Subject: A horn gramophone for playing 78s at home

Hello,

We sell to people who collect shellac records and want to hear them as they were first heard, with no electricity anywhere. We need a table-top horn gramophone, wound by hand. It will stand in living rooms and must look at home among good furniture, from its feet to the mouth of its horn. It is a premium product. We expect to sell 300 a year.

It plays ten-inch records: 250 mm across, with a 7.3 mm hole, at 78 rpm. One winding must last a three-minute side. Makers' speeds varied, so the user should be able to set anything from 74 to 82 rpm, and it should then hold within 1 %. Some customers also own twelve-inch records, whose sides run to four and a half minutes. Needles are the usual steel ones, 16 mm long and 1.0 to 1.6 mm thick. They are changed after every side, so without tools.

Many of our customers are elderly: winding should never take more than 20 N at the hand. To spare the records, the needle should press with no more than 1.5 N. Voices should sound full, so we want sound down to about 300 Hz. The horn must turn toward the listeners in any direction without the machine tipping.

The case should stand on a shelf space 320 mm square. With the horn facing forward and everything fitted, stay within 700 mm long, 520 mm wide and 750 mm high, and under 15 kg.

A repairer must be able to replace whatever breaks in the drive without buying a new one.

Our works has joinery and metal shops with machining, sheet cutting, forming, welding and finishing. Outside firms supply castings, forgings, mouldings, pressings, heat treatment and standard parts.

Regards,
Purchasing

**Design reasoning**

**What the needle and the room ask for**

Three minutes at 78 rpm is 234 turns of the turntable. With 1.2 N on the needle and a friction of about 0.25, the groove drags with 0.3 N. That is 36 N·mm at a first groove of 120 mm radius and 18 N·mm at a last groove of 60 mm. The motor must give that and some spare, which a governor then burns off.

The horn sets the outside size. A mouth stops working well when its circumference falls below the wavelength. A 350 mm mouth reaches only 343/(π × 0.35) = 312 Hz, so I go to about 436 mm clear, 450 mm over the rim. Inside, the radius grows from 23 to 218 mm over 0.456 m, so its area grows at a rate of 9.9 per metre, and that flare cuts off near 270 Hz. Tilted up 19.5 degrees, the horn clears the turntable and tops out at 679 mm.

**Three minutes from one spring**

A wheel on the spring barrel drives a worm on the turntable spindle. One mesh gives the whole step-up, and the spindle stands upright where the record needs it. The danger is that a worm resists being driven backwards. With friction at 0.17 on 20 degree flanks, the friction angle is about 10.3 degrees. A single-start worm of module 0.8 on 8 mm has a lead angle of 5.7 degrees and locks. Three starts run, but at 40 % efficiency and 32:1 a 2.2 N·m spring leaves 28 N·mm, less than the first groove takes. Five starts give 30 degrees, 62 % and, with a 96-tooth wheel, 19.2:1. The spindle then gets 2200/19.2 × 0.62 = 71 N·mm before bearing losses.

At that ratio a side needs 12.2 barrel turns. A strip 57.15 mm wide, 0.4 mm thick and 6 m long fills half the space between the 80 mm barrel and the 16 mm arbor, and I count on 20 turns. Two narrower springs in tandem could do the same work, but would need a second barrel and a coupling. The outer end hangs by an eye on a headed rivet, so a repairer can change the spring alone.

Winding goes through 30 and 70 teeth to the arbor, and a pawl holds it. At a 75 mm crank throw, full wind takes 2200 × 30/70/75 = 12.6 N plus friction, and about 47 turns. The winding shaft ends 1 mm inside the case wall, so the motor drops in with the deck and the crank screws on from outside.

The spindle runs in a 608 ball bearing above and a 624 below. The worm is left-handed, so its 50 N thrust seats the spindle downward. The platter is cast iron, 254 mm across, and its weight smooths the speed. It lifts off a 1:20 taper, and a cross pin drives it.

**Holding 78**

An air fan would be the simplest brake, but its drag grows with the square of speed. As the spring falls from 2.2 to 1.1 N·m the speed could sag by nearly 30 %. I use a friction governor at ten times spindle speed. Three 36 g brass weights bow leaf springs and draw a disc onto a leather pad. At 780 rpm each pulls with 0.036 × 81.7² × 0.018 = 4.3 N. The user's M4 speed screw tilts a lever that shifts the pad 0.32 mm a turn, about 5 rpm.

The deck's flat top is no wider than the platter, so speed screw and brake go on its diagonals, in the corners. Both stay below the record's underside, the knob by 2 mm and the brake by 1 mm, so a twelve-inch record can overhang them. The brake lever points against the rim's travel, so the rim pulls its pad tighter.

**A horn the needle never feels**

If the horn sat on the tonearm, the groove would have to swing 0.83 kg with a 2.2 N·m overhang. I put it on a cast-iron bracket bolted through the back wall. The arm stands below on a hardened point and is only guided in the bracket's ring. The horn's elbow turns on top of the ring under a steel keeper.

A brass horn of 0.8 mm sheet would weigh about 2.1 kg, and would bring the machine to within half a kilo of its limit. Two-millimetre oak veneer ply weighs about 0.43 kg and is oak like the case. Ply bends readily only one way, so the horn is made of narrow gores: 36 of them, 38 mm wide at the mouth, where each flat strip departs from the circle by 0.8 mm. Twelve would depart by 7.5 mm. A steam-bent oak hoop takes the rim in a rebate.

The soundbox has a 38 mm mica diaphragm, 0.15 mm thick, between two squeezed rubber rings. A steel bar rocks on two cone points and carries the needle in a 1.7 mm hole under a thumb screw. The soundbox folds back 144 degrees for needle changes, and a quarter turn frees it. From the soundbox's neck to the horn, the bore is nowhere under 13 mm.

**Making 300 a year**

Press dies don't pay at this number; patterns, jigs and forms do.

- Case: the plinth, posts and mouldings are oak, sawn and routed. The walls and deck are oak-faced plywood, because a solid board 116 mm high would move about a millimetre with the seasons.
- Frame, bracket and platter: sand-cast iron with draft and with machining stock on the seats. The frame's bearings are reamed in line.
- Tonearm and elbow: investment-cast brass round a core, 1.5 mm walls, with machined seats.
- U-tube: bent from brass tube at a centre radius of twice its diameter.
- Shafts, screws, collars, weights and small brass parts: turned. Gears are hobbed, with a bronze main wheel against a worm of quenched and tempered steel.
- Levers, ratchet, pawl and keeper: laser-cut. The foot plate is cut from 12.7 mm brass, and its seats are bored in one set-up.
- Soundbox shell: milled from brass. Barrel: spun from steel.
- Gores: laser-cut, bent hot and glued on a form.

Bearings, clips, pins, the key, standard screws, mica, rubber rings and needles are bought.

**Order of assembly**

The case is glued and screwed, and the bracket bolted on. The spring goes into its barrel and the main wheel closes it. Spindle, governor, speed lever, foot plate, barrel, arbor and winding gears go into the frame. The frame hangs under the deck on three screws, speed screw and brake are added, and the deck is lowered into the case. Platter and crank follow. The pivot pin is dropped in its hole to let the arm in, then raised and locked. Soundbox and horn come last.

**Check against the brief**

- Volume, 300 a year: met by the processes chosen. Premium price: not costed.
- No electricity: met, a spring drives it and the horn alone makes it loud. Looks: oak from the feet to the horn's rim, for you to judge on a first machine.
- Shelf space: met, 288 mm square of the 320 allowed.
- Overall: met, about 631 × 463 × 679 mm with the crank on and the horn straight ahead, against 700 × 520 × 750.
- Mass: estimated at 13.0 kg, to be weighed.
- Ten-inch records and needles: met; the spindle tip is 7.15 mm for a 7.3 mm hole, and the needle's hole is 1.7 mm for needles up to 1.6.
- Three-minute side: to be tested. The turns suffice, and by calculation the spindle still gets about 36 N·mm after 3.5 minutes, before bearing losses, but a dry worm eats the reserve, so it must run in grease.
- Twelve-inch records: they fit, but the long sides are missed. Beyond about four minutes the speed sags. A 4.5-minute side takes 351/19.2 = 18.3 barrel turns, so before release the motor needs a wider spring of the same thickness and length, which keeps the 20 turns, and a longer barrel, frame and case, for which the shelf space leaves (320 − 288)/2 = 16 mm on the crank's side. The width is to be worked out and tried on a long side; with all 16 mm, winding takes 12.6 × 73/57 = 16 N plus friction, to be measured at the crank. The model still has the 57.15 mm spring and the shorter barrel, frame and case.
- 74 to 82 rpm: under one turn of the screw either way, to be tested.
- Within 1 %: to be tested. The governor's 0.02 mm end play alone is worth 0.4 %.
- Winding force: not shown yet. Full wind takes 12.6 N plus friction, for which 20 − 12.6 = 7.4 N is left, to be measured at the crank; forcing it further takes more, and nothing stops the winding except that rising effort. As on any spring gramophone, a stiffening crank is the sign to stop, and the instructions must say so.
- Needle force: estimated at 1.2 N, to be weighed.
- 300 Hz: about 270 Hz calculated, to be heard.
- Tipping: met. Swung to the rear, the horn tips with 0.83 × 9.81 × 0.35 = 2.8 N·m; the other 12 kg, at least 80 mm inside the feet's edge, hold with over 9 N·m.
- Needle change without tools: met. At the last grooves, or with the horn turned toward the crank, the soundbox must be swung out before it folds.
- Repair: met; the drive comes apart with screws, clips and pins. The barrel with its riveted bush, and the governor's shaft with its pinion, are changed as units.

Two other points stay open. The straight arm holds the soundbox 16 to 19 degrees off the groove's tangent; before release it needs a bend of about 17 degrees at the soundbox's end, with the needle's point kept in place. The soundbox's rubber sleeve may take anywhere from 15 to 67 N to pull off, depending on its tolerance; its bore must be made wider or held closer, and the pull measured. A 10 N push on the horn's rim raises the keeper's stress from an estimated 60 to 200 MPa, where its S355 steel yields at 355.

design.py (build123d, millimetres) builds the pieces and their assembly, and ends with product, the parts list, where each made piece names the folder of its shop programs. Its other words: bodies: what moves as one, the first standing still; joins: how the copies of a body hold; joints: a tree, each at 0 in the pose drawn; after: joints that move first; holds_by: the pair that keeps a setting, or hand, or load; lifts_off: kept on by its weight, or free to be pulled out; flexible: thin and springy; stops: copies that meet at the end of a range; couples: gears, screws, belts and cables; followers: pushed along until they touch; springs: their two ends; order: each copy with the way it comes from, and how far; show: about six seconds of the product at work; comes_out: pulls right out; bends: pressed aside as the other moves; yearly: how many are made in a year; spec: the ratings, loads, sizes and flows of such a product. Part 1 of 3:

FILE: design.py
"""Wind-up gramophone: oak case and horn, worm-drive spring motor, mica soundbox."""
from collections import namedtuple
from functools import cache
from math import acos, asin, atan, atan2, cos, degrees, hypot, pi, radians, sin, sqrt, tan

from build123d import *


# ---- Case. HALF sizes run from the spindle, Z sizes from the floor.
FOOT_SIDE, FOOT_H = 46, 3
PLINTH_HALF, PLINTH_INNER, PLINTH_Z = 144, 90, 33
PLINTH_STEPS = [(PLINTH_HALF, 10, 3), (131, 14, 3), (128, 25, 6)]  # half width, top, edge radius
QUIRK, COVE_HALF, COVE_R = 2, 122, 7.938 / 2
FLOOR_T, FLOOR_Z, FLOOR_GROOVE = 6, 9, 6  # floor panel in a groove
WALL_HALF, WALL_T, WALL_Z = 111, 15, 149
WALL_H, WALL_MID = WALL_Z - PLINTH_Z, WALL_HALF - WALL_T / 2
POST, POST_HALF, SHAFT_STEP, POST_GROOVE = 29, 117, 3, 5
POST_MID, WALL_L = POST_HALF - POST / 2, 2 * (POST_HALF - POST + POST_GROOVE)
FRIEZE_STEP = POST_HALF - WALL_HALF
BASE_H, SHAFT_H, CAPITAL_H = 14, 71, 5
FLUTES, FLUTE_D, FLUTE_PITCH, FLUTE_DEPTH, FLUTE_L = 3, 3.175, 5, 1.3, 63
WOOD_FIT, SHOULDER_R = 0.2, 2.4
CORNICE_HALF, CORNICE_H, CORNICE_R = 124, 16, 3
BOARD_HALF, BOARD_T, REBATE_W, REBATE_H = 115, 15, 5, 7
DECK_Z = WALL_Z + BOARD_T
RAIL_STEPS = [(138, 157, 5), (132, 160.5, 2), (127, DECK_Z, 3)]  # half width, top, edge radius
BASE_SCREWS_X = (-55, 55)
CRANK_X, CRANK_Z = 57, 117
PLATE_R, PLATE_EAR_R, PLATE_SCREWS, PLATE_T, PLATE_BOSS_D, PLATE_H, PLATE_BORE = 12.5, 4.5, 13.5, 2, 17, 5, 10

# ---- Gears
RUN = 0.05  # running play, taken off the shaft; bores, journals and threads are masked from paint and nickel
PRESSURE_ANGLE = 20
WORM_M, WORM_STARTS, WORM_D, WHEEL_TEETH, WHEEL_W, WORM_BACKLASH = 0.8, 5, 8, 96, 6, 0.1
LEAD_ANGLE = degrees(asin(WORM_STARTS * WORM_M / WORM_D))  # steep, so that the wheel drives the worm
WORM_LEAD = pi * WORM_D * tan(radians(LEAD_ANGLE))  # left-handed: its thrust seats the spindle on the foot bearing
WORM_ROOT = WORM_D - 2.5 * WORM_M
WORM_FLANK = tan(radians(PRESSURE_ANGLE)) / cos(radians(LEAD_ANGLE))
WORM_TIP = WORM_LEAD / WORM_STARTS / 2 + WORM_BACKLASH - (WORM_D - WORM_ROOT) * WORM_FLANK
Gear = namedtuple("Gear", "module teeth backlash shift helix", defaults=(0, 0))
MAIN_WHEEL = Gear(WORM_M, WHEEL_TEETH, WORM_BACKLASH, helix=-LEAD_ANGLE)
WINDING_GEAR, WINDING_PINION = Gear(1, 70, 0.08), Gear(1, 30, 0.08)
GOVERNOR_WHEEL, GOVERNOR_PINION = Gear(0.5, 140, 0.05, -0.3), Gear(0.5, 14, 0.05, 0.3)


def pitch_r(gear):
    return gear.module * gear.teeth / 2 / cos(radians(gear.helix))


def tip_r(gear):
    return pitch_r(gear) + gear.module * (1 + gear.shift)


def polar(r, angle):
    return r * cos(radians(angle)), r * sin(radians(angle))


ARBOR_X = pitch_r(MAIN_WHEEL) + WORM_D / 2
ARBOR_Z = CRANK_Z - sqrt((pitch_r(WINDING_GEAR) + pitch_r(WINDING_PINION)) ** 2 - (CRANK_X - ARBOR_X) ** 2)
SPEED_LINE = 225  # governor, speed lever and speed screw lie on this diagonal; R sizes run along it
GOVERNOR_R = pitch_r(GOVERNOR_WHEEL) + pitch_r(GOVERNOR_PINION)

# ---- Motor frame
STOCK, DRAFT, CAST_R = 2, 2, 3  # machining stock, draft and fillets of sand castings
FRAME_T = 8
FRAME_Z = WALL_Z - FRAME_T
FRAME_OUTLINE = [(-36, 56, 10), (-36, -22, 8), (-71, -57, 3), (-57, -71, 3), (-22, -36, 5), (-22, -92, 10), (86, -92, 3), (86, 56, 10)]
CHEEK_ROWS = [(FRAME_Z, 28, 80, 14), (80, 30, 78, 11.5), (52, 32, 60, 10.3)]  # z, x from, x to, thickness as cast
NEAR_CHEEK, FAR_CHEEK, NEAR_FACE, FAR_FACE, FACED_Z = -80, 33, -83, 36, 133
PILLARS, PILLAR_ROOT_D, PILLAR_D, FOOT_PLATE_Z = [(-8, -64), (-22, 42)], 18, 13, 31
FOOT_PLATE_T, FOOT_PLATE_R, PILOT_D, PILOT_L = 12.7, 10, 9, 3  # pilots on the pillars place the foot plate
MOUNTS, MOUNT_SUNK = [(-24, 14), (66, -16), (16, -66)], 2.5
FORK_W, FORK_R = 3.5, 69

# ---- Spring barrel and winding train; Y sizes run from the main wheel's middle
ARBOR_NEAR_D, ARBOR_D, ARBOR_FAR_D, SEAT_D = 10, 16, 19, 12
END_PLAY, HUB_Y, HUB_D = 0.2, 8, 26
BARREL_D, BARREL_T, BARREL_L, BARREL_R, SPIGOT_L, SPIGOT_PLAY, BARREL_SCREWS = 80, 1.21, 66.5, 2.5, 7, 0.3, 3
BARREL_Y = -WHEEL_W / 2 - 0.5 - BARREL_L
BUSH_D, BUSH_FLANGE, BUSH_HEAD = 13, (18, 0.8), (15, 0.6)
SPRING_W, SPRING_T, SPRING_TORQUE = 57.15, 0.4, 2200  # 6 m long, 20 turns; 1.1 N m is left after 3.5 minutes of play
SPRING_Y = (BARREL_Y + BARREL_R - WHEEL_W / 2 - SPIGOT_L) / 2  # the strip lies on the straight wall, between the barrel's corner and the wheel
SPRING_R, SPRING_STEP, SPRING_HALF_TURNS, SPRING_TAIL, HOOK_R, HOOK_L = 9.2, 0.32, 82, 65, 1.2, 2
EYE_D, RIVET_ANGLE, RIVET_D, RIVET_NECK, RIVET_CAP, RIVET_HEAD = 8.5, 45, 3.5, (5.5, 0.8), (7.5, 1), (5.5, 0.8)  # the spring's eye slips over the cap and hangs on the neck
GROOVE_W, GROOVE_DEPTH, KEY, KEY_L, KEY_DEPTH = 4, 2.8, 4, 20, 2.5
KEYWAY_TOP = SEAT_D / 2 + 1.8
CLICK_T, RATCHET_TEETH, RATCHET_R, RATCHET_ROOT, PAWL_AT, PAWL_EYE_R = 4.76, 20, 19, 16, (22, -21), 7
RATCHET_Y = FAR_FACE + END_PLAY
GEAR_HUB_L, GEAR_W, SMALL_HUB_D, PIN_D = 7, 8, 16, 3
WINDING_L = CLICK_T + GEAR_HUB_L + GEAR_W
SHAFT_BORE, SHAFT_D, SHAFT_SHOULDER, CRANK_THREAD, CRANK_THREAD_L = 8, 7.938, -86, 6, 9
CLIPS = {8: (16, 1), 6: (12, 0.7)}  # DIN 6799, by groove: outside, thickness
SHOULDER_D, SHOULDER_L, PIVOT_THREAD, PIVOT_THREAD_L, PIVOT_HEAD, SLOT = 6, 5.6, 3, 4.7, (12, 3), (1.191, 1.5)
PAWL_BORE, PAWL_THREAD, PAWL_THREAD_L, PAWL_SHOULDER_L = 8, 5, 8.5, 6
HAIRPIN_D, HAIRPIN_R, HAIRPIN_LEGS, HAIRPIN_TOE, HAIRPIN_BEND, HAIRPIN_ANGLE, PAWL_STOP_X = 0.6, 4.5, (14, 12), 3.5, 1.2, 28, 10  # the pawl's spring
PAWL_STOP = Vector(-PAWL_STOP_X, -HAIRPIN_R - (HAIRPIN_D + PIN_D) / 2).rotate(Axis.Z, HAIRPIN_ANGLE)  # backs that spring and stops the pawl
PAWL_LIFT = degrees(asin(-PAWL_STOP.Y / PAWL_STOP.length) - asin((PAWL_EYE_R + PIN_D / 2) / PAWL_STOP.length))
CRANK_D, CRANK_SHANK, CRANK_THROW, CRANK_BEND, CRANK_PIN_L = 9.525, 75, 75, 16, 32  # the crank screws on through its plate and winds clockwise
GRIP_D, GRIP_NECK_D, GRIP_L, GRIP_BORE, GRIP_THREAD, GRIP_THREAD_L = 24, 16, 42, 8, 5, 9

# ---- Spindle and turntable
PLATTER_D, PLATTER_Z, RIM_H, RIM_W, WEB_T, FELT_T, FELT_D = 254, 179, 8, 6, 4.5, 1, 251
PLATTER_HUB_D, PLATTER_HUB_Z, PLATTER_PIN_Z, PLATTER_SLOT = 30, 156, 159, 3.2
TIP_D, TIP_Z = 7.15, 185.5  # fits the 7.3 hole of a ten-inch 78 rpm record
SPINDLE_BAR, SPINDLE_D, SPINDLE_FOOT_D, WORM_L, WORM_RELIEF = 9.525, 9, 6, 24, 8
TAPER, TAPER_TOP = 1 / 20, PLATTER_Z - 1  # the platter seats on a taper
Bearing = namedtuple("Bearing", "bore d width z lip")  # lip: the hole behind its seat
TOP_BEARING, FOOT_BEARING = Bearing(8, 22, 7, FRAME_Z - 0.5, 18), Bearing(4, 13, 5, FOOT_PLATE_Z - 5, 10)  # 608 and 624
BEARING_GRIP = 0.005  # k5
POINT = tan(radians(31))  # a drill's point, for each mm of radius
WHEEL_HUB_Z, WHEEL_HUB_L, GOVERNOR_WHEEL_W = 123, 10, 5

# ---- Governor and speed control
GOVERNOR_D, GOVERNOR_PIVOT_D, PRESS, PIVOT_HOLE_L = 5, 3, 0.03, 6.2
THRUST_THREAD, THRUST_L, BALL_D, GOVERNOR_PLAY = 4, 8, 2.5, 0.02  # the governor stands on a locked set screw, which sets its play under the ball
BALL_Z = FRAME_Z + PIVOT_HOLE_L + POINT * GOVERNOR_PIVOT_D / 2 - BALL_D / 2 * hypot(1, POINT)
GOVERNOR_ENDS = (24, BALL_Z - BALL_D / 2 - GOVERNOR_PLAY)
PINION_Z, PINION_W = 132, 7
DISC_D, DISC_Z, DISC_T, SLEEVE_Z, SLEEVE_D, SLEEVE_NOSE_D, FLAT_R = 40, 126, 2, 111, 15, 8, 6
COLLAR_Z, COLLAR_L, LEAF_SEAT = 32, 10, 4
WEIGHTS, WEIGHT_D, WEIGHT_H, WEIGHT_BOSS = 3, 22, 11.5, 1
LEAF_T, LEAF_W, LEAF_EYE, LEAF_BOW, LEAF_BEND = 0.3, 3.2, 5, 1, 3  # the leaves sit bowed, and so press the sleeve up
LEAF_ENDS = (COLLAR_Z + COLLAR_L - LEAF_SEAT, SLEEVE_Z + LEAF_SEAT)
LEAF_Z, LEAF_L = sum(LEAF_ENDS) / 2, LEAF_ENDS[1] - LEAF_ENDS[0]
DISC_TRAVEL = 0.9  # at 78 rpm the weights bow the leaves to 5 and draw the disc this far
LEVER_T, LEVER_PIVOT, LEVER_TIP_Z, LEVER_GROOVE = 3.04, (80, 145), 155.5, (6.35, 9.5, 72, 144)  # groove: width, depth, from, to
PAD, PAD_R = (7, 3, 2), 54.5
LEVER_Z = DISC_Z - DISC_TRAVEL - PAD[2]
LEVER_SPRING_R, LEVER_SPRING_D, LEVER_SPRING_WIRE, SPRING_POCKET = 64, 6.5, 0.5, 3
LEVER_SPRING_L = FRAME_Z + SPRING_POCKET - LEVER_Z
# ---- Speed screw and brake, on the deck
SPEED_R, SPEED_THREAD, SPEED_SCREW_L, SPEED_KNOB = 136, 4, 18.5, (11, 4)  # 5 rpm a turn; knob and brake stand low, under a twelve-inch record
SPEED_PLATE, SPEED_PLATE_SCREWS = (31, 11, 3.04), 10.5
KNOB_SPRING_D, KNOB_SPRING_WIRE, KNOB_SPRING_FREE = 6.5, 0.7, 11.5  # its friction keeps the speed set
KNOB_SPRING_L = LEVER_TIP_Z + SPEED_SCREW_L - DECK_Z - SPEED_PLATE[2]
BRAKE_LINE, BRAKE_R, BRAKE_OFF = 135, 146, -60
BRAKE_ARM, BRAKE_HANDLE, BRAKE_W, BRAKE_PAD, BRAKE_KNOB = 16, 26, 8, (11, 3), (6, 5.5)
BRAKE_SCREWS, BRAKE_STOP = [(9, -12), (9, 12)], tuple(Vector(9, -(BRAKE_W + PIN_D) / 2).rotate(Axis.Z, BRAKE_OFF))[:2]
BRAKE_ON = -BRAKE_OFF - degrees(acos((BRAKE_R**2 + BRAKE_ARM**2 - ((PLATTER_D + BRAKE_PAD[0]) / 2) ** 2) / (2 * BRAKE_R * BRAKE_ARM)))

# ---- Bracket
PIVOT_X, LEDGE_Z, RING_Z, RING_H, RING_D, RING_BORE, BRACKET_T = 221, 189, 259, 10, 48, 31, 18
BRACKET_OUTLINE = [(WALL_HALF + 2, 71.5), (222, 71.5, 93), (236, 164, 20), (261, 182, 25), (261, RING_Z + 10), (241, RING_Z + 10),
                   (241, LEDGE_Z, 10), (212, LEDGE_Z, 3.5), (212, 113, 72), (WALL_HALF + 2, 113)]
PANELS, PANEL_DEPTH = [[(150, 78, 2), (216.5, 82, 80), (230, 167, 22), (253.5, 185, 8), (253.5, 200, 2), (246.5, 200, 2), (245, 183, 13), (218, 183, 2), (218, 110, 71), (147, 107, 2)],
                       [(245.5, 232, 1.5), (256.5, 232, 1.5), (251, 259, 1)]], 1.5
OVAL = (251, 216, 5, 13)
SOLE, LUG_X, LUG_R, BOLT_Y, BOLT_Z = (9, 70, 66), 141, 10.5, 24, 92  # sole: thick, wide, high
BOLT_D, BOLT_L, BOLT_THREAD_L, BOLT_HEAD, BOLT_SLOT = 6, 54, 16, (17, 8), (1.587, 2.5)
PIVOT_PIN_D, PIVOT_PIN_FREE = 3, 17.5
PIVOT_BODY_D, PIVOT_PIN_L, PIVOT_HOLE, PIVOT_LOCK_Z, PIVOT_GROOVE = 5, 36, 30, 180, 3.15  # it drops to let the arm in; raised, its groove rests on the set screw

# ---- Tonearm and soundbox
ARM_Z, ARM_SWING, ARM_REACH, ARM_L, ARM_BEND, ARM_TIP_R, ARM_ROOT_R, ARM_NECK_R, CAST_WALL = 215, 25, 120, 146, 22, 8, 14.3, 15, 1.5
SPIGOT_R, SPIGOT_Z, ARM_TOP = RING_BORE / 2 - RUN, RING_Z - RING_H - 1 - ARM_Z, RING_Z - 4.5 - ARM_Z
BOSS_D, BOSS_Z, BOSS_H, BOSS_HOLE = 7, -12, 7, 3.5  # pivot hole in the boss
TEE_D, TEE_BORE, TEE_ENDS = 21, 18, (-11, 12)
SWIVEL_COLLAR, SWIVEL_END, SWIVEL_SOCKET, PASSAGE, WINDOW_D, CAP_T, CAP_HOLE = 3, 4, 7, 14, 13, 2, 3.2  # swivel inside the tee
DOWEL_D, DOWEL_L, DROP_PIN_Z, DROP_PIN_ANGLE, NOTCH_DEPTH, DROP = 2, 6, -9.5, 70, 2.8, 1.5  # a pin in a notch of the tee ends the soundbox's fall 2 under the felt
DOWEL_HOLE = DOWEL_D - 0.02  # reamed under size: only the fit holds the drop pin and the bayonet pin
TUBE_D, TUBE_WALL, TUBE_BEND, TUBE_BEND_Y = 15.875, 0.9, 32, 18
TUBE_Y = TEE_ENDS[1] + SWIVEL_COLLAR - SWIVEL_SOCKET
BOX_Y, BOX_Z, BOX_D, BOX_T, BOX_OPENING, BOX_EDGE, BOX_BEVEL = -3, 219, 47, 9, 33, 1.5, 2
MICA_D, MICA_T, GASKET_CORD, GASKET_SEAT = 38, 0.15, 3, 2.55  # mica between two squeezed gaskets
RECESS_D, RECESS_H = BOX_OPENING + 2 * GASKET_CORD, 2 * GASKET_SEAT + MICA_T
EAR_GAP, EAR_W, EAR_X, EAR_R = 8, 4.5, 31, 2
BACK_T, NECK_D, NECK_BORE, NECK_L, BACK_SCREWS_R = 4, 24, 20, 9, 21.5
NECK_GRIP, NECK_GRIP_L = 15.3, 5  # the rubber sleeve is squeezed on the U-tube and has room to bulge
NECK_SOCKET_D, NECK_SOCKET_L, BAYONET_L, BAYONET_W, BAYONET_FLOOR = 16.3, 6, 3.5, 2.381, 4  # a quarter turn locks the soundbox at the needle's angle
BAR, BAR_X, BAR_L, BAR_PIVOT_X, BAR_SCREW_X, BAR_DIMPLE = 6.35, 24.5, 12.5, 27.5, 33.5, 1.5
STYLUS_T, STYLUS_ROOT_W, STYLUS_ROOT_Z, STYLUS_KNEE_X, STYLUS_Z = 0.76, 4.7, 6, 17, (9.4, 15)  # a deep, tapered blade
STYLUS_D, STYLUS_FOOT, STYLUS_SLOT = 1.6, (3.2, 4.5), (0.794, 1)
NEEDLE_D, NEEDLE_L, NEEDLE_HOLE, NEEDLE_ANGLE = 1.5, 16, 1.7, 60  # loud-tone steel needle; the hole takes any from 1.0 to 1.6
NEEDLE_X = (BOX_Z - PLATTER_Z - FELT_T) / sin(radians(NEEDLE_ANGLE))
NEEDLE_THREAD, NEEDLE_SCREW_L, NEEDLE_KNOB = 2.5, 6, (7.8, 3)
TUBE_RISE, FOLD = degrees(asin((BOX_Z - ARM_Z) / (2 * TUBE_BEND))), 144  # folded back, the soundbox lies on the arm

# ---- Elbow and horn. S sizes run along the horn's axis from the pivot.
HORN_Z, HORN_TILT, HORN_SWING, CONE = 284.5, 19.5, 1.5, 10
ELBOW_BEND, ELBOW_NECK_R, FLANGE_T, ELBOW_SPIGOT = 18, 14, 3, 4
THROAT_S, THROAT_R, FERRULE_L, FERRULE_T, BEAD_D, BEAD_W, SEAM = 102, 27.3, 13, 0.9, 63, 3, 0.05
SLEEVE_S, SLEEVE_GAP, HORN_SCREW_S = (76, 110), 0.15, 81  # the staves are wedged between the ferrule and a sleeve, which is screwed to the elbow
STAVES, STAVE_T = 36, 2
FLARE = [(1750, 8.5), (600, 8.5), (280, 29)]  # radius and sweep of each arc
HOOP_R, HOOP_S, HOOP_W, HOOP_H, HOOP_EDGE = 219, 541.5, 12, 15, 5
REBATE_GAP, REBATE_R = 0.32, 3.175 / 2  # the bell's edge is glued in a rebate of the hoop
KEEPER_T, KEEPER_R, KEEPER_SWEEP, KEEPER_W, KEEPER_END, HEEL_X = 4.76, 16, 180, 16, 39, 256
CLAMP_X, CLAMP_THREAD, CLAMP_L, CLAMP_COLLAR, CLAMP_KNOB = 27.5, 5, 16, (9, 5), (12, 4.5)

PITCH = {1.6: 0.35, 2: 0.4, 2.5: 0.45, 3: 0.5, 4: 0.7, 5: 0.8, 6: 1}
WOOD_PILOT, WOOD_CLEAR, WOOD_HEAD = 2.1, 3.2, 6  # for 3 mm wood screws
X, Y, Z = Vector(1, 0, 0), Vector(0, 1, 0), Vector(0, 0, 1)
SIDES = (0, 90, 180, 270)


# ---------------------------------------------------------------- shared features
def at(origin, z_dir, x_dir=None):
    return Plane(origin, x_dir=x_dir, z_dir=z_dir).location


def outline(*corners):
    """A face through corners (x, y) or (x, y, radius)."""
    with BuildSketch() as sketch:
        Polygon(*[c[:2] for c in corners], align=None)
        for x, y, radius in (c for c in corners if len(c) == 3):
            fillet(sketch.vertices().sort_by_distance((x, y, 0))[0], radius)
    return sketch.sketch


def hull(*circles):
    """The face that a band round circles (x, y, radius), listed anticlockwise, encloses."""
    ends = []
    for (x0, y0, r0), (x1, y1, r1) in zip(circles, circles[1:] + circles[:1]):
        out = degrees(atan2(y1 - y0, x1 - x0) - acos((r0 - r1) / hypot(x1 - x0, y1 - y0)))
        ends += [Vector(x0, y0) + polar(r0, out), Vector(x1, y1) + polar(r1, out)]
    with BuildSketch() as sketch:
        Polygon(*ends, align=None)
        for x, y, radius in circles:
            with Locations((x, y)):
                Circle(radius)
    return sketch.sketch


def turned(*corners):
    """A solid about z through corners (diameter, z) or (diameter, z, radius)."""
    with BuildPart() as part:
        with BuildSketch(Plane.XZ):
            add(outline(*[(d / 2, *rest) for d, *rest in corners]))
        revolve(axis=Axis.Z)
    return part.part


def stepped(z, *steps, edge=0.3):
    """A shaft from z through steps (diameter, up to z), chamfered at both ends."""
    corners = [(0, z), (steps[0][0] - 2 * edge, z)]
    z += edge
    for d, top in steps:
        corners += [(d, z), (d, top)]
        z = top
    return turned(*corners[:-1], (d, z - edge), (d - 2 * edge, z), (0, z))


def rod(d, z0, z1):
    return Solid.make_cylinder(d / 2, z1 - z0, Plane.XY.offset(z0))


Drilled = namedtuple("Drilled", "at along d depth kind sink", defaults=("drill", 0))  # kind: drill, ream or tap


def drill(holes):
    """Cuts holes in the part being built; a tapped hole's pilot runs two pitches deeper."""
    for h in holes:
        corners = [(0, 0), (h.sink, 0), (h.d, (h.sink - h.d) / 2)] if h.sink else [(0, 0), (h.d, 0)]
        corners.append((h.d, h.depth))
        if h.kind == "tap":
            corners += [(h.d - PITCH[h.d], h.depth), (h.d - PITCH[h.d], h.depth + 2 * PITCH[h.d])]
        d, depth = corners[-1]
        add(at(h.at, h.along) * turned(*corners, (0, depth + POINT * d / 2)), mode=Mode.SUBTRACT)


def cross_hole(d, z, across):
    return Drilled((across / 2, 0, z), -X, d, across + 1)

def teeth(gear):
    """Involute teeth with one tooth on +x."""
    r, m = pitch_r(gear), gear.module
    angle = atan(tan(radians(PRESSURE_ANGLE)) / cos(radians(gear.helix)))
    base, root, tip = r * cos(angle), r - m * (1.25 - gear.shift), tip_r(gear)
    thick = pi * r / gear.teeth + 2 * gear.shift * m * tan(angle) - gear.backlash
    radii = [max(base, root), (max(base, root) + tip) / 2, tip]
    half = [degrees(thick / 2 / r + tan(angle) - angle - tan(acos(base / q)) + acos(base / q)) for q in radii]
    step, edges = 360 / gear.teeth, []
    for k in range(gear.teeth):
        rise, fall = ([polar(q, k * step + side * a) for q, a in zip(radii, half)] for side in (-1, 1))
        gap = [fall[0], polar(radii[0], (k + 1) * step - half[0])]
        if base > root:
            gap[1:1] = [polar(root, k * step + half[0]), polar(root, (k + 1) * step - half[0])]
        edges += [Edge.make_three_point_arc(*rise), Edge.make_line(rise[2], fall[2]), Edge.make_three_point_arc(*fall[::-1])]
        edges += [Edge.make_line(a, b) for a, b in zip(gap, gap[1:])]
    return Face(Wire(edges))


def meshing(wheel, pinion, line):
    """How far a pinion stands turned to mesh with an unturned wheel; line is the way from wheel to pinion."""
    return (line + 180 + (line * wheel.teeth - 180) / pinion.teeth) % (360 / pinion.teeth)


def slotted(z, d, width, depth):
    """Cuts a screwdriver slot in the head whose top is at z."""
    with Locations((0, 0, z)):
        Box(d + 1, width, 2 * depth, mode=Mode.SUBTRACT)


def relief(d, z):
    """The run-out groove of a thread under a shoulder at z, as a step."""
    return [(d, z - 2 * PITCH[d]), (d - 1.4 * PITCH[d], z)]


# ---------------------------------------------------------------- case
def moulding(*corners):
    """One mitred side of a square frame, on -y; corners are (half width, z[, radius])."""
    with BuildPart() as part:
        with BuildSketch(Plane.YZ):
            add(outline(*[(-half, *rest) for half, *rest in corners]))
        extrude(amount=PLINTH_HALF, both=True)
        for side in (-1, 1):
            split(bisect_by=Plane((0, 0, 0), z_dir=(side, -1, 0)))
    return part.part


def stairs(steps, z):
    """The corners of rounded steps that rise from z."""
    return [c for (half, top, r), low in zip(steps, [z] + [s[1] for s in steps]) for c in ((half, low), (half, top, r))]


def make_foot():
    with BuildPart() as part:
        Box(FOOT_SIDE, FOOT_SIDE, FOOT_H)
    return part.part


PLINTH_HOLES = [Drilled((x, -WALL_MID, FOOT_H), Z, WOOD_CLEAR, PLINTH_Z - FOOT_H + 1, sink=WOOD_HEAD) for x in BASE_SCREWS_X]


def make_plinth():
    (_, quirk_z, _), (bead_half, bead_z, _) = PLINTH_STEPS[1:]
    with BuildPart() as part:
        add(moulding((PLINTH_INNER, FOOT_H), *stairs(PLINTH_STEPS, FOOT_H), (COVE_HALF, bead_z), (COVE_HALF, PLINTH_Z), (PLINTH_INNER, PLINTH_Z)))
        with BuildSketch(Plane.YZ):
            with Locations((-COVE_HALF, PLINTH_Z)):
                Circle(COVE_R)
            with Locations((-bead_half, quirk_z + QUIRK / 2)):
                Rectangle(2 * QUIRK, QUIRK)
            with Locations((-PLINTH_INNER, FLOOR_Z + FLOOR_T / 2)):
                Rectangle(2 * FLOOR_GROOVE, FLOOR_T + WOOD_FIT)
        extrude(amount=PLINTH_HALF, both=True, mode=Mode.SUBTRACT)
        drill(PLINTH_HOLES)
    return part.part


def make_floor():
    side = 2 * (PLINTH_INNER + FLOOR_GROOVE)
    with BuildPart() as part:
        Box(side, side, FLOOR_T)
    return part.part


def make_post():
    """Its +x and +y faces look outward; the walls enter the grooves in the other two."""
    half, shaft_mid = POST / 2, (POST_GROOVE - SHAFT_STEP) / 2
    with BuildPart() as part:
        Box(POST, POST, WALL_H, align=(Align.CENTER, Align.CENTER, Align.MIN))
        for face, side in ((Plane((half, 0, 0), Y, X), 1), (Plane((0, half, 0), -X, Y), -1)):
            with Locations(face):
                with Locations((0, BASE_H + SHAFT_H / 2)):
                    Box(POST, SHAFT_H, 2 * SHAFT_STEP, mode=Mode.SUBTRACT)
                with Locations((0, BASE_H + SHAFT_H + CAPITAL_H)):
                    Box(POST, WALL_H, 2 * FRIEZE_STEP, align=(Align.CENTER, Align.MIN, Align.CENTER), mode=Mode.SUBTRACT)
                with Locations((-side * half, WALL_H / 2, -FRIEZE_STEP - (WALL_T + WOOD_FIT) / 2)):
                    Box(2 * POST_GROOVE, WALL_H, WALL_T + WOOD_FIT, mode=Mode.SUBTRACT)
                with Locations((side * shaft_mid, BASE_H + SHAFT_H / 2, FLUTE_D / 2 - SHAFT_STEP - FLUTE_DEPTH)), GridLocations(FLUTE_PITCH, 1, FLUTES, 1):
                    end = (FLUTE_L + FLUTE_D) / 2
                    add(turned((0, -end), (FLUTE_D, -end, FLUTE_D / 2 - 0.01), (FLUTE_D, end, FLUTE_D / 2 - 0.01), (0, end)), rotation=(90, 0, 0), mode=Mode.SUBTRACT)
            with BuildSketch(face), Locations((-side * half, BASE_H + SHAFT_H / 2)):
                RectangleRounded(2 * POST_GROOVE, SHAFT_H, SHOULDER_R)
            extrude(amount=-FRIEZE_STEP, mode=Mode.SUBTRACT)
    return part.part


WALL_HOLES = [Drilled((x, 0, 0), Z, WOOD_PILOT, 20) for x in BASE_SCREWS_X] + [Drilled((0, 0, WALL_H), -Z, WOOD_PILOT, 20)]
SIDE_WALL_HOLES = WALL_HOLES + [Drilled((CRANK_X + x, -WALL_T / 2, CRANK_Z - PLINTH_Z), Y, d, WALL_T + 1)
                                for x, d in ((0, 12), (-PLATE_SCREWS, WOOD_PILOT), (PLATE_SCREWS, WOOD_PILOT))]
BACK_WALL_HOLES = WALL_HOLES + [Drilled((x, -WALL_T / 2, BOLT_Z - PLINTH_Z), Y, 6.6, WALL_T + 1) for x in (-BOLT_Y, BOLT_Y)]


def wall(holes):
    with BuildPart() as part:
        Box(WALL_L, WALL_T, WALL_H, align=(Align.CENTER, Align.CENTER, Align.MIN))
        drill(holes)
    return part.part


def make_front_wall():
    return wall(WALL_HOLES)


def make_side_wall():
    return wall(SIDE_WALL_HOLES)


def make_back_wall():
    return wall(BACK_WALL_HOLES)


def make_cornice():
    low = WALL_Z - CORNICE_H
    return moulding((WALL_HALF, low), (CORNICE_HALF, low, CORNICE_R), (CORNICE_HALF, WALL_Z), (WALL_HALF, WALL_Z))


def make_top_rail():
    ledge, ledge_z = BOARD_HALF - REBATE_W, WALL_Z + REBATE_H
    return moulding((ledge, WALL_Z), *stairs(RAIL_STEPS, WALL_Z), (BOARD_HALF, DECK_Z), (BOARD_HALF, ledge_z), (ledge, ledge_z))


SPEED_AT = Rot(0, 0, SPEED_LINE) * Pos(SPEED_R, 0, 0) * Rot(0, 0, 90)
BRAKE_AT = Rot(0, 0, BRAKE_LINE) * Pos(BRAKE_R, 0, 0) * Rot(0, 0, 180)
SPEED_SCREWS = [(x, 0) for x in (-SPEED_PLATE_SCREWS, SPEED_PLATE_SCREWS)]
BOARD_HOLES = [
    *[Drilled((*polar(WALL_MID, a), BOARD_T), -Z, WOOD_CLEAR, BOARD_T + 1, sink=WOOD_HEAD) for a in SIDES],
    *[Drilled((*xy, BOARD_T), -Z, 5.5, BOARD_T + 1, sink=11.2 + 2 * MOUNT_SUNK) for xy in MOUNTS],
    *[Drilled((place * Pos(*xy, BOARD_T)).position, -Z, WOOD_PILOT, 12) for place, spots in ((SPEED_AT, SPEED_SCREWS), (BRAKE_AT, BRAKE_SCREWS)) for xy in spots],
    Drilled((*polar(SPEED_R, SPEED_LINE), BOARD_T), -Z, 5.5, 7)]
HUB_HOLE_D = PLATTER_HUB_D + 6


def make_motor_board():
    width, depth, start, end = LEVER_GROOVE
    with BuildPart() as part:
        with BuildSketch():
            Rectangle(2 * (BOARD_HALF - REBATE_W), 2 * (BOARD_HALF - REBATE_W))
        extrude(amount=REBATE_H)
        with BuildSketch(Plane.XY.offset(REBATE_H)):
            Rectangle(2 * BOARD_HALF, 2 * BOARD_HALF)
        extrude(amount=BOARD_T - REBATE_H)
        Hole(HUB_HOLE_D / 2)
        with BuildSketch(), Locations(polar((start + end) / 2, SPEED_LINE)):
            SlotCenterToCenter(end - start, width, rotation=SPEED_LINE)
        extrude(amount=depth, mode=Mode.SUBTRACT)
        drill(BOARD_HOLES)
    return part.part


PLATE_HOLES = [Drilled((x, 0, PLATE_T), -Z, WOOD_CLEAR, PLATE_T + 1) for x in (-PLATE_SCREWS, PLATE_SCREWS)]


def crank_plate_outline():
    return hull((-PLATE_SCREWS, 0, PLATE_EAR_R), (0, 0, PLATE_R), (PLATE_SCREWS, 0, PLATE_EAR_R), (0, 0, PLATE_R))


def make_crank_plate():
    with BuildPart() as part:
        extrude(crank_plate_outline(), PLATE_T)
        add(turned((0, 0), (PLATE_BOSS_D, 0), (PLATE_BOSS_D, PLATE_H, 2), (0, PLATE_H)))
        Hole(PLATE_BORE / 2)
        drill(PLATE_HOLES)
    return part.part


# ---------------------------------------------------------------- motor frame
LEVER_PLANE = Plane((0, 0, 0), polar(1, SPEED_LINE), polar(1, SPEED_LINE - 90))  # its x is R, its y is z
PAWL_XZ = (ARBOR_X + PAWL_AT[0], ARBOR_Z - PAWL_AT[1])
PILOT_Z, TOP_SEAT_Z = FOOT_PLATE_Z - PILOT_L, TOP_BEARING.z + TOP_BEARING.width + END_PLAY
FRAME_HOLES = [
    Drilled((*polar(GOVERNOR_R, SPEED_LINE), FRAME_Z), Z, GOVERNOR_PIVOT_D, PIVOT_HOLE_L, "ream"),
    Drilled((ARBOR_X, FAR_FACE, ARBOR_Z), -Y, ARBOR_FAR_D, 12, "ream"),
    Drilled((ARBOR_X, NEAR_FACE + 10, ARBOR_Z), -Y, ARBOR_NEAR_D, 12, "ream"),
    Drilled((CRANK_X, FAR_FACE, CRANK_Z), -Y, SHAFT_BORE, 12, "ream"),
    Drilled((CRANK_X, NEAR_FACE + 10, CRANK_Z), -Y, SHAFT_BORE, 12, "ream"),
    Drilled((PAWL_XZ[0], FAR_FACE, PAWL_XZ[1]), -Y, PAWL_THREAD, 12, "tap"),
    Drilled((PAWL_XZ[0] + PAWL_STOP.X, FAR_FACE, PAWL_XZ[1] - PAWL_STOP.Y), -Y, PIN_D, 12),
    Drilled(LEVER_PLANE.from_local_coords((*LEVER_PIVOT, 11)), -LEVER_PLANE.z_dir, PIN_D, 22),
    *[Drilled((*xy, WALL_Z), -Z, 5, FRAME_T + 2, "tap") for xy in MOUNTS],
    *[Drilled((*xy, PILOT_Z), Z, 5, 13, "tap") for xy in PILLARS],
    Drilled((*polar(LEVER_SPRING_R, SPEED_LINE), FRAME_Z), Z, LEVER_SPRING_D + 0.5, SPRING_POCKET - POINT * 0.25)]


@cache
def frame_casting():
    with BuildPart() as part:
        with BuildSketch(Plane.XY.offset(WALL_Z + STOCK)):
            add(outline(*FRAME_OUTLINE))
        extrude(amount=-FRAME_T - STOCK, taper=DRAFT)
        for y in (NEAR_CHEEK, FAR_CHEEK):
            for z, x0, x1, thick in CHEEK_ROWS:
                with BuildSketch(Plane.XY.offset(z)), Locations(((x0 + x1) / 2, y)):
                    RectangleRounded(x1 - x0, thick, CAST_R)
            loft(ruled=True)
        with Locations(*[(*xy, FRAME_Z) for xy in PILLARS]):
            Cone(PILLAR_D / 2, PILLAR_ROOT_D / 2, FRAME_Z - PILOT_Z + STOCK, align=(Align.CENTER, Align.CENTER, Align.MAX))
        underside = part.faces().filter_by(Plane.XY).sort_by_distance((0, 0, FRAME_Z))[0]
        fillet([edge for wire in underside.inner_wires() for edge in wire.edges()], CAST_R)
    return part.part


def make_frame():
    with BuildPart() as part:
        add(frame_casting())
        split(bisect_by=Plane.XY.offset(WALL_Z), keep=Keep.BOTTOM)
        split(bisect_by=Plane.XY.offset(FOOT_PLATE_Z))
        with Locations(*PILLARS):
            add(rod(PILOT_D - RUN, PILOT_Z, FOOT_PLATE_Z))
        add([rod(TOP_BEARING.d, FRAME_Z, TOP_SEAT_Z), rod(TOP_BEARING.lip, FRAME_Z, WALL_Z)], mode=Mode.SUBTRACT)
        with Locations((CRANK_X, NEAR_FACE - 10, FACED_Z), (CRANK_X, FAR_FACE + 10, FACED_Z)):
            Box(70, 20, FACED_Z, align=(Align.CENTER, Align.CENTER, Align.MAX), mode=Mode.SUBTRACT)
        with BuildSketch(Plane.XY.offset(WALL_Z)), Locations(polar(FORK_R + 20, SPEED_LINE)):
            SlotOverall(40, FORK_W, rotation=SPEED_LINE)
        extrude(amount=-FRAME_T, mode=Mode.SUBTRACT)
        drill(FRAME_HOLES)
    return part.part


FOOT_PLATE_SEATS = [((0, 0), FOOT_BEARING.d, FOOT_BEARING.width), *[(xy, PILOT_D, PILOT_L + 0.5) for xy in PILLARS]]  # place, diameter, depth
FOOT_PLATE_HOLES = [Drilled((0, 0, 0), -Z, FOOT_BEARING.lip, FOOT_PLATE_T + 1),
                    Drilled((*polar(GOVERNOR_R, SPEED_LINE), 0), -Z, GOVERNOR_PIVOT_D, FOOT_PLATE_T + 1, "ream"),
                    Drilled((*polar(GOVERNOR_R, SPEED_LINE), -FOOT_PLATE_T), Z, THRUST_THREAD, 8, "tap"),
                    *[Drilled((*xy, -FOOT_PLATE_T), Z, 5.2, FOOT_PLATE_T + 1, sink=11.2) for xy in PILLARS]]


def make_foot_plate():
    with BuildPart() as part:
        extrude(hull(*[(*xy, FOOT_PLATE_R) for xy in (PILLARS[0], (1, 0), PILLARS[1], polar(GOVERNOR_R, SPEED_LINE))]), -FOOT_PLATE_T)
        for xy, d, depth in FOOT_PLATE_SEATS:
            with Locations(xy):
                Hole(d / 2, depth)
        drill(FOOT_PLATE_HOLES)
    return part.part


# ---------------------------------------------------------------- barrel and winding train; each piece's z is the product's y
BARREL_SCREW_AT = [at((*polar(BARREL_D / 2 + BARREL_T, a), -(WHEEL_W + SPIGOT_L) / 2), polar(1, a)) for a in range(0, 360, 360 // BARREL_SCREWS)]
RIVET_AT, EYE_AT = (at((*polar(BARREL_D / 2, a), SPRING_Y), polar(1, a)) for a in (RIVET_ANGLE, RIVET_ANGLE - degrees((EYE_D - RIVET_NECK[0]) / BARREL_D)))
WHEEL_HOLES = [Drilled(p.position - Plane(p).z_dir * BARREL_T, -Plane(p).z_dir, 3, 6.5, "tap") for p in BARREL_SCREW_AT]
BARREL_HOLES = [Drilled(p.position, -Plane(p).z_dir, d, 3) for p, d in [*[(p, 3.2) for p in BARREL_SCREW_AT], (RIVET_AT * Pos(0, 0, BARREL_T), RIVET_D + 0.1)]]
SPRING_HOLES = [Drilled(EYE_AT.position - Z * SPRING_Y, -Plane(EYE_AT).z_dir, EYE_D, 0.7)]


def main_wheel_blank():
    with BuildPart() as part:
        add(stepped(-WHEEL_W / 2 - SPIGOT_L, (BARREL_D - SPIGOT_PLAY, -WHEEL_W / 2), (2 * tip_r(MAIN_WHEEL), WHEEL_W / 2), (HUB_D, HUB_Y)))
        Hole(ARBOR_D / 2)
    return part.part


def make_main_wheel():
    twist = degrees(WHEEL_W * tan(radians(MAIN_WHEEL.helix)) / pitch_r(MAIN_WHEEL))
    with BuildPart() as part:
        add(Solid.extrude_linear_with_rotation(Pos(0, 0, -WHEEL_W / 2) * Rot(0, 0, -twist / 2) * teeth(MAIN_WHEEL), -Z * WHEEL_W / 2, Z * WHEEL_W, twist))
        add(stepped(-WHEEL_W / 2 - SPIGOT_L, (BARREL_D - SPIGOT_PLAY, 0), (HUB_D, HUB_Y)))
        Hole(ARBOR_D / 2)
        drill(WHEEL_HOLES)
    return part.part


BARREL_HOLE_D, BUSH_Y = BUSH_D + 0.1, BARREL_Y - BARREL_T - BUSH_FLANGE[1]


def make_barrel():
    outer, low, rim = BARREL_D + 2 * BARREL_T, BARREL_Y - BARREL_T, BARREL_Y + BARREL_L
    with BuildPart() as part:
        add(turned((BARREL_HOLE_D, low), (outer, low, BARREL_R + BARREL_T), (outer, rim), (BARREL_D, rim), (BARREL_D, BARREL_Y, BARREL_R), (BARREL_HOLE_D, BARREL_Y)))
        drill(BARREL_HOLES)
    return part.part


def riveted(bore, d, z, head, blank):
    """The corners of a shank's end above z: its head, or the stub that is spread to form it."""
    head_d, h = head
    if blank:
        h, head_d = h * (head_d**2 - bore**2) / (d**2 - bore**2), d
    return [*[(d, z), (head_d, z)] * (not blank), (head_d, z + h), (bore, z + h)]


def make_barrel_bush(blank=False):
    d, h = BUSH_FLANGE
    return turned((ARBOR_NEAR_D, BUSH_Y), (d, BUSH_Y), (d, BUSH_Y + h), (BUSH_D, BUSH_Y + h), *riveted(ARBOR_NEAR_D, BUSH_D, BARREL_Y, BUSH_HEAD, blank))


def make_spring_rivet(blank=False):
    """z = 0 is the inside of the barrel's wall."""
    (neck, neck_l), (cap, cap_l) = RIVET_NECK, RIVET_CAP
    seat = -neck**2 / 4 / BARREL_D
    low = seat - neck_l
    return turned((0, low - cap_l), (cap, low - cap_l), (cap, low), (neck, low), (neck, seat), (RIVET_D, seat), *riveted(0, RIVET_D, BARREL_T, RIVET_HEAD, blank))


HOOK_Y = (GROOVE_W - SPRING_T) / 2  # the hook lies against the flank of the arbor's groove
HOOK_ANGLE = degrees(asin((HOOK_Y + HOOK_R) / (SPRING_R - HOOK_R)))
HOOK_START = ((SPRING_R - HOOK_R) * cos(radians(HOOK_ANGLE)) - HOOK_L, HOOK_Y)
COIL_R, TAIL_R = SPRING_R + SPRING_STEP * SPRING_HALF_TURNS, (BARREL_D - SPRING_T) / 2
SPRING_BENDS = [(HOOK_R, 90 + HOOK_ANGLE), (SPRING_R, 180 - HOOK_ANGLE), *[(SPRING_R + SPRING_STEP * (k + 1), 180) for k in range(SPRING_HALF_TURNS)],
                ((COIL_R + TAIL_R) / 2, 180), (TAIL_R, SPRING_TAIL)]  # radius and sweep; it sits half wound


def make_mainspring():
    """Both ends are annealed after hardening."""
    with BuildPart() as part:
        with BuildSketch():
            with BuildLine():
                sides = []
                for side in (-SPRING_T / 2, SPRING_T / 2):
                    first = last = PolarLine(Vector(HOOK_START) + Y * side, HOOK_L, 0)
                    for radius, sweep_ in SPRING_BENDS:
                        last = JernArc(last @ 1, last % 1, radius - side, sweep_)
                    sides.append((first @ 0, last @ 1))
                for a, b in zip(*sides):
                    Line(a, b)
            make_face()
        extrude(amount=SPRING_W / 2, both=True)
        drill(SPRING_HOLES)
    return part.part


CLIP_Y, BARREL_CLIP_Y = NEAR_FACE - END_PLAY, BUSH_Y - END_PLAY

CORE_Y, ARBOR_END = BARREL_Y + 1, RATCHET_Y + WINDING_L - END_PLAY
KEY_Y = RATCHET_Y + (KEY_L - KEY) / 2  # the key's round end lies in the shoulder, so its flank spans the ratchet
GROOVE_END = SPRING_Y + SPRING_W / 2 + GROOVE_W / 2 + 0.5
ARBOR_HOLES = [Drilled((0, 0, ARBOR_END), -Z, 5, 11, "tap")]


def clip_groove(d, groove, y=CLIP_Y):
    """Steps of a shaft up to the end, at y, of the groove for an E-clip."""
    return [(d, y - CLIPS[groove][1] - 0.1), (groove, y)]


def arbor_blank():
    """The cone on its core lifts the spring's hook, which drops into the groove at the first winding."""
    near, core = ARBOR_NEAR_D - RUN, ARBOR_D - RUN
    cone_y = CORE_Y + (core - near) / 2
    with BuildPart() as part:
        add(stepped(CLIP_Y - 4, *clip_groove(near, 8), *clip_groove(near, 8, BARREL_CLIP_Y), (near, cone_y), (core, HUB_Y), (ARBOR_FAR_D - 2 * RUN, RATCHET_Y), (SEAT_D - RUN, ARBOR_END)))
        add(turned((0, CORE_Y), (near, CORE_Y), (core, cone_y), (0, cone_y)))
    return part.part


def make_arbor():
    with BuildPart() as part:
        add(arbor_blank())
        with BuildSketch(Plane.YZ.offset(ARBOR_D / 2 - GROOVE_DEPTH)), Locations((0, (GROOVE_END + CORE_Y - GROOVE_W) / 2)):
            SlotOverall(GROOVE_END - CORE_Y + GROOVE_W, GROOVE_W, rotation=90)
        extrude(amount=GROOVE_DEPTH, mode=Mode.SUBTRACT)
        with BuildSketch(Plane.YZ.offset(SEAT_D / 2 - KEY_DEPTH)), Locations((0, KEY_Y)):
            SlotOverall(KEY_L, KEY, rotation=90)
        extrude(amount=ARBOR_FAR_D / 2, mode=Mode.SUBTRACT)
        drill(ARBOR_HOLES)
    return part.part


def keyed_bore(play=0):
    """Fits a DIN 6885 key 4 x 4."""
    with BuildSketch() as sketch:
        Circle((SEAT_D + play) / 2)
        Rectangle(KEYWAY_TOP, KEY + RUN + play, align=(Align.MIN, Align.CENTER))
    return sketch.sketch


def make_ratchet():
    step = 360 / RATCHET_TEETH
    with BuildPart() as part:
        with BuildSketch():
            add(outline(*[c for k in range(RATCHET_TEETH) for c in (polar(RATCHET_R, k * step - 2), polar(RATCHET_R, k * step), polar(RATCHET_ROOT, k * step))]))
            add(keyed_bore(0.25), mode=Mode.SUBTRACT)
        extrude(amount=CLICK_T)
    return part.part


PAWL_HOLES = [Drilled((0, 0, CLICK_T), -Z, PAWL_BORE, CLICK_T + 1),
              Drilled(Vector(-HAIRPIN_LEGS[0], HAIRPIN_R, CLICK_T).rotate(Axis.Z, HAIRPIN_ANGLE), -Z, 1.2, CLICK_T + 1, sink=2.4)]


def make_pawl():
    """Its spring presses it on top of the ratchet, and the load draws it in."""
    x, y = -PAWL_AT[0], -PAWL_AT[1] - RATCHET_ROOT
    with BuildPart() as part:
        with BuildSketch():
            Circle(PAWL_EYE_R)
            add(outline((x, y - 0.1), (x, y - 6, 1), (x + 7, -PAWL_EYE_R, 8), (0, -PAWL_EYE_R), (0, y - 1), (x + 8, y - 4.2, 6)))
        extrude(amount=CLICK_T)
        drill(PAWL_HOLES)
    return part.part


def make_pawl_spring():
    """A hairpin round the pawl's screw: its toe stands in the pawl, and its other leg lies under the stop."""
    moving, fixed = HAIRPIN_LEGS
    with BuildPart() as part:
        with BuildLine():
            FilletPolyline((-moving, HAIRPIN_R, -HAIRPIN_TOE), (-moving, HAIRPIN_R, 0), (0, HAIRPIN_R, 0), radius=HAIRPIN_BEND)
            CenterArc((0, 0), HAIRPIN_R, 90, -180)
            Line((0, -HAIRPIN_R), (-fixed, -HAIRPIN_R))
        with BuildSketch(Plane.XY.offset(-HAIRPIN_TOE)), Locations((-moving, HAIRPIN_R)):
            Circle(HAIRPIN_D / 2)
        sweep()
    return part.part


def shoulder_screw(thread, thread_l, shoulder, shoulder_l):
    d, h = PIVOT_HEAD
    with BuildPart() as part:
        add(stepped(-thread_l, *relief(thread, 0), (shoulder, shoulder_l), (d, shoulder_l + h), edge=0.5))
        slotted(shoulder_l + h, d, *SLOT)
    return part.part


def make_pivot_screw():
    return shoulder_screw(PIVOT_THREAD, PIVOT_THREAD_L, SHOULDER_D - 2 * RUN, SHOULDER_L)


def make_pawl_screw():
    return shoulder_screw(PAWL_THREAD, PAWL_THREAD_L, PAWL_BORE - 4 * RUN, PAWL_SHOULDER_L)


def make_grip_screw():
    return shoulder_screw(GRIP_THREAD, GRIP_THREAD_L, GRIP_BORE - 0.5, GRIP_L + 2 * END_PLAY)


def hubbed_gear(gear, hub_d, hub_l, width, cut=True):
    """A hub from z = 0, then the teeth, or the blank for them."""
    with BuildPart() as part:
        add(rod(hub_d, 0, hub_l))
        with BuildSketch(Plane.XY.offset(hub_l)):
            add(teeth(gear)) if cut else Circle(tip_r(gear))
        extrude(amount=width)
    return part.part


def make_winding_gear(cut=True):
    with BuildPart() as part:
        add(hubbed_gear(WINDING_GEAR, HUB_D, GEAR_HUB_L, GEAR_W, cut))
        extrude(keyed_bore(), GEAR_HUB_L + GEAR_W, mode=Mode.SUBTRACT)
    return part.part


PINION_PIN_Z = 5
PINION_HOLES = [cross_hole(PIN_D, PINION_PIN_Z, SMALL_HUB_D)]


def make_winding_pinion(cut=True):
    with BuildPart() as part:
        add(hubbed_gear(WINDING_PINION, SMALL_HUB_D, WINDING_L - GEAR_W, GEAR_W, cut))
        Hole(SHAFT_BORE / 2)
        drill(PINION_HOLES)
    return part.part


SHAFT_HOLES = [cross_hole(PIN_D, RATCHET_Y + PINION_PIN_Z, SHAFT_D)]


def make_winding_shaft():
    """Winding draws the crank tight against its shoulder; turned back, the crank unscrews."""
    with BuildPart() as part:
        add(stepped(SHAFT_SHOULDER - CRANK_THREAD_L, *relief(CRANK_THREAD, SHAFT_SHOULDER), *clip_groove(SHAFT_D, 6), (SHAFT_D, RATCHET_Y + WINDING_L), edge=0.7))
        drill(SHAFT_HOLES)
    return part.part


CRANK_END = CRANK_SHANK + CRANK_PIN_L
CRANK_HOLES = [Drilled((0, 0, 0), Z, CRANK_THREAD, CRANK_THREAD_L + 2, "tap"), Drilled((0, CRANK_THROW, CRANK_END), -Z, GRIP_THREAD, GRIP_THREAD_L + 1, "tap")]


def make_crank():
    with BuildPart() as part:
        with BuildLine(Plane.YZ):
            FilletPolyline((0, 0), (0, CRANK_SHANK), (CRANK_THROW, CRANK_SHANK), (CRANK_THROW, CRANK_END), radius=CRANK_BEND)
        with BuildSketch():
            Circle(CRANK_D / 2)
        sweep()
        drill(CRANK_HOLES)
    return part.part


def make_grip():
    return turned((GRIP_BORE, 0), (GRIP_NECK_D, 0), (GRIP_NECK_D, 10, 20), (GRIP_D, 28, 25), (GRIP_D, GRIP_L, 5), (GRIP_BORE, GRIP_L))


# ---------------------------------------------------------------- spindle, turntable and governor; z is the height above the floor
WORM_Z = (ARBOR_Z - WORM_L / 2, ARBOR_Z + WORM_L / 2)
WHEEL_PIN_Z = WHEEL_HUB_L / 2
SPINDLE_HOLES = [cross_hole(PIN_D, z, SPINDLE_D) for z in (WHEEL_HUB_Z + WHEEL_PIN_Z, PLATTER_PIN_Z)]


def taper_z(d):
    """Where the platter's taper is that wide."""
    return TAPER_TOP - (d - TIP_D) / TAPER


def spindle_blank(stock=0):
    """Stock is left on the bearings' seats."""
    foot, neck, top, low = SPINDLE_FOOT_D - RUN, TOP_BEARING.bore - RUN, TOP_BEARING, FOOT_BEARING
    with BuildPart() as part:
        add(stepped(low.z, (low.bore + BEARING_GRIP + 2 * stock, low.z + low.width), (foot, WORM_Z[0]), (SPINDLE_BAR, WORM_Z[1]), (foot, WORM_Z[1] + WORM_RELIEF),
                    (SPINDLE_BAR, WHEEL_HUB_Z), (SPINDLE_D - RUN, top.z), (top.bore + BEARING_GRIP + 2 * stock, top.z + top.width), (neck, PLATTER_PIN_Z)))
        add(turned((0, PLATTER_HUB_Z), (neck, PLATTER_HUB_Z), (neck, taper_z(neck)), (TIP_D, TAPER_TOP), (TIP_D, TIP_Z, 2.2), (0, TIP_Z)))
    return part.part


def make_spindle():
    root, top = WORM_ROOT / 2, SPINDLE_BAR / 2 + 0.1
    wide = WORM_TIP / 2 + (top - root) * WORM_FLANK
    with BuildPart() as groove:
        with BuildLine():
            Helix(WORM_LEAD, WORM_LEAD, WORM_D / 2, lefthand=True)
        with BuildSketch(Plane.XZ):
            add(outline((root, -WORM_TIP / 2), (top, -wide), (top, wide), (root, WORM_TIP / 2)))
        sweep(is_frenet=True)
    with BuildPart() as worm:
        add(rod(SPINDLE_BAR, *WORM_Z))
        for start in range(WORM_STARTS):
            for lead in range(-2, 2):
                add(Pos(0, 0, ARBOR_Z + lead * WORM_LEAD) * Rot(0, 0, start * 360 / WORM_STARTS) * groove.part, mode=Mode.SUBTRACT)
    with BuildPart() as part:
        add(spindle_blank())
        add(rod(SPINDLE_BAR + 1, *WORM_Z), mode=Mode.SUBTRACT)
        add(worm.part)
        drill(SPINDLE_HOLES)
    return part.part


GOVERNOR_WHEEL_HOLES = [cross_hole(PIN_D, WHEEL_PIN_Z, SMALL_HUB_D)]


def make_governor_wheel(cut=True):
    with BuildPart() as part:
        add(hubbed_gear(GOVERNOR_WHEEL, SMALL_HUB_D, WHEEL_HUB_L, GOVERNOR_WHEEL_W, cut))
        Hole(SPINDLE_D / 2)
        drill(GOVERNOR_WHEEL_HOLES)
    return part.part


def platter_casting():
    d, rim, web, top = PLATTER_D + 2 * STOCK, PLATTER_Z - RIM_H - STOCK, PLATTER_Z - WEB_T, PLATTER_Z + STOCK
    inner, hub, low = PLATTER_D - 2 * RIM_W, PLATTER_HUB_D + 2 * STOCK, PLATTER_HUB_Z - STOCK
    return turned((0, low), (hub - 1, low), (hub, web, CAST_R), (inner - 1, web, CAST_R), (inner, rim), (d, rim), (d + 1, top), (0, top))


HUB_TURNED_Z, PLATTER_SLOT_Z = PLATTER_Z - RIM_H - 1, PLATTER_PIN_Z + PIN_D / 2 + 1  # the pin drives the platter and bears none of its weight
PLATTER_HOLES = [Drilled((0, y, PLATTER_Z), -Z, 6.6, WEB_T + 1) for y in (-60, 60)]  # for the milling fixture, under the felt
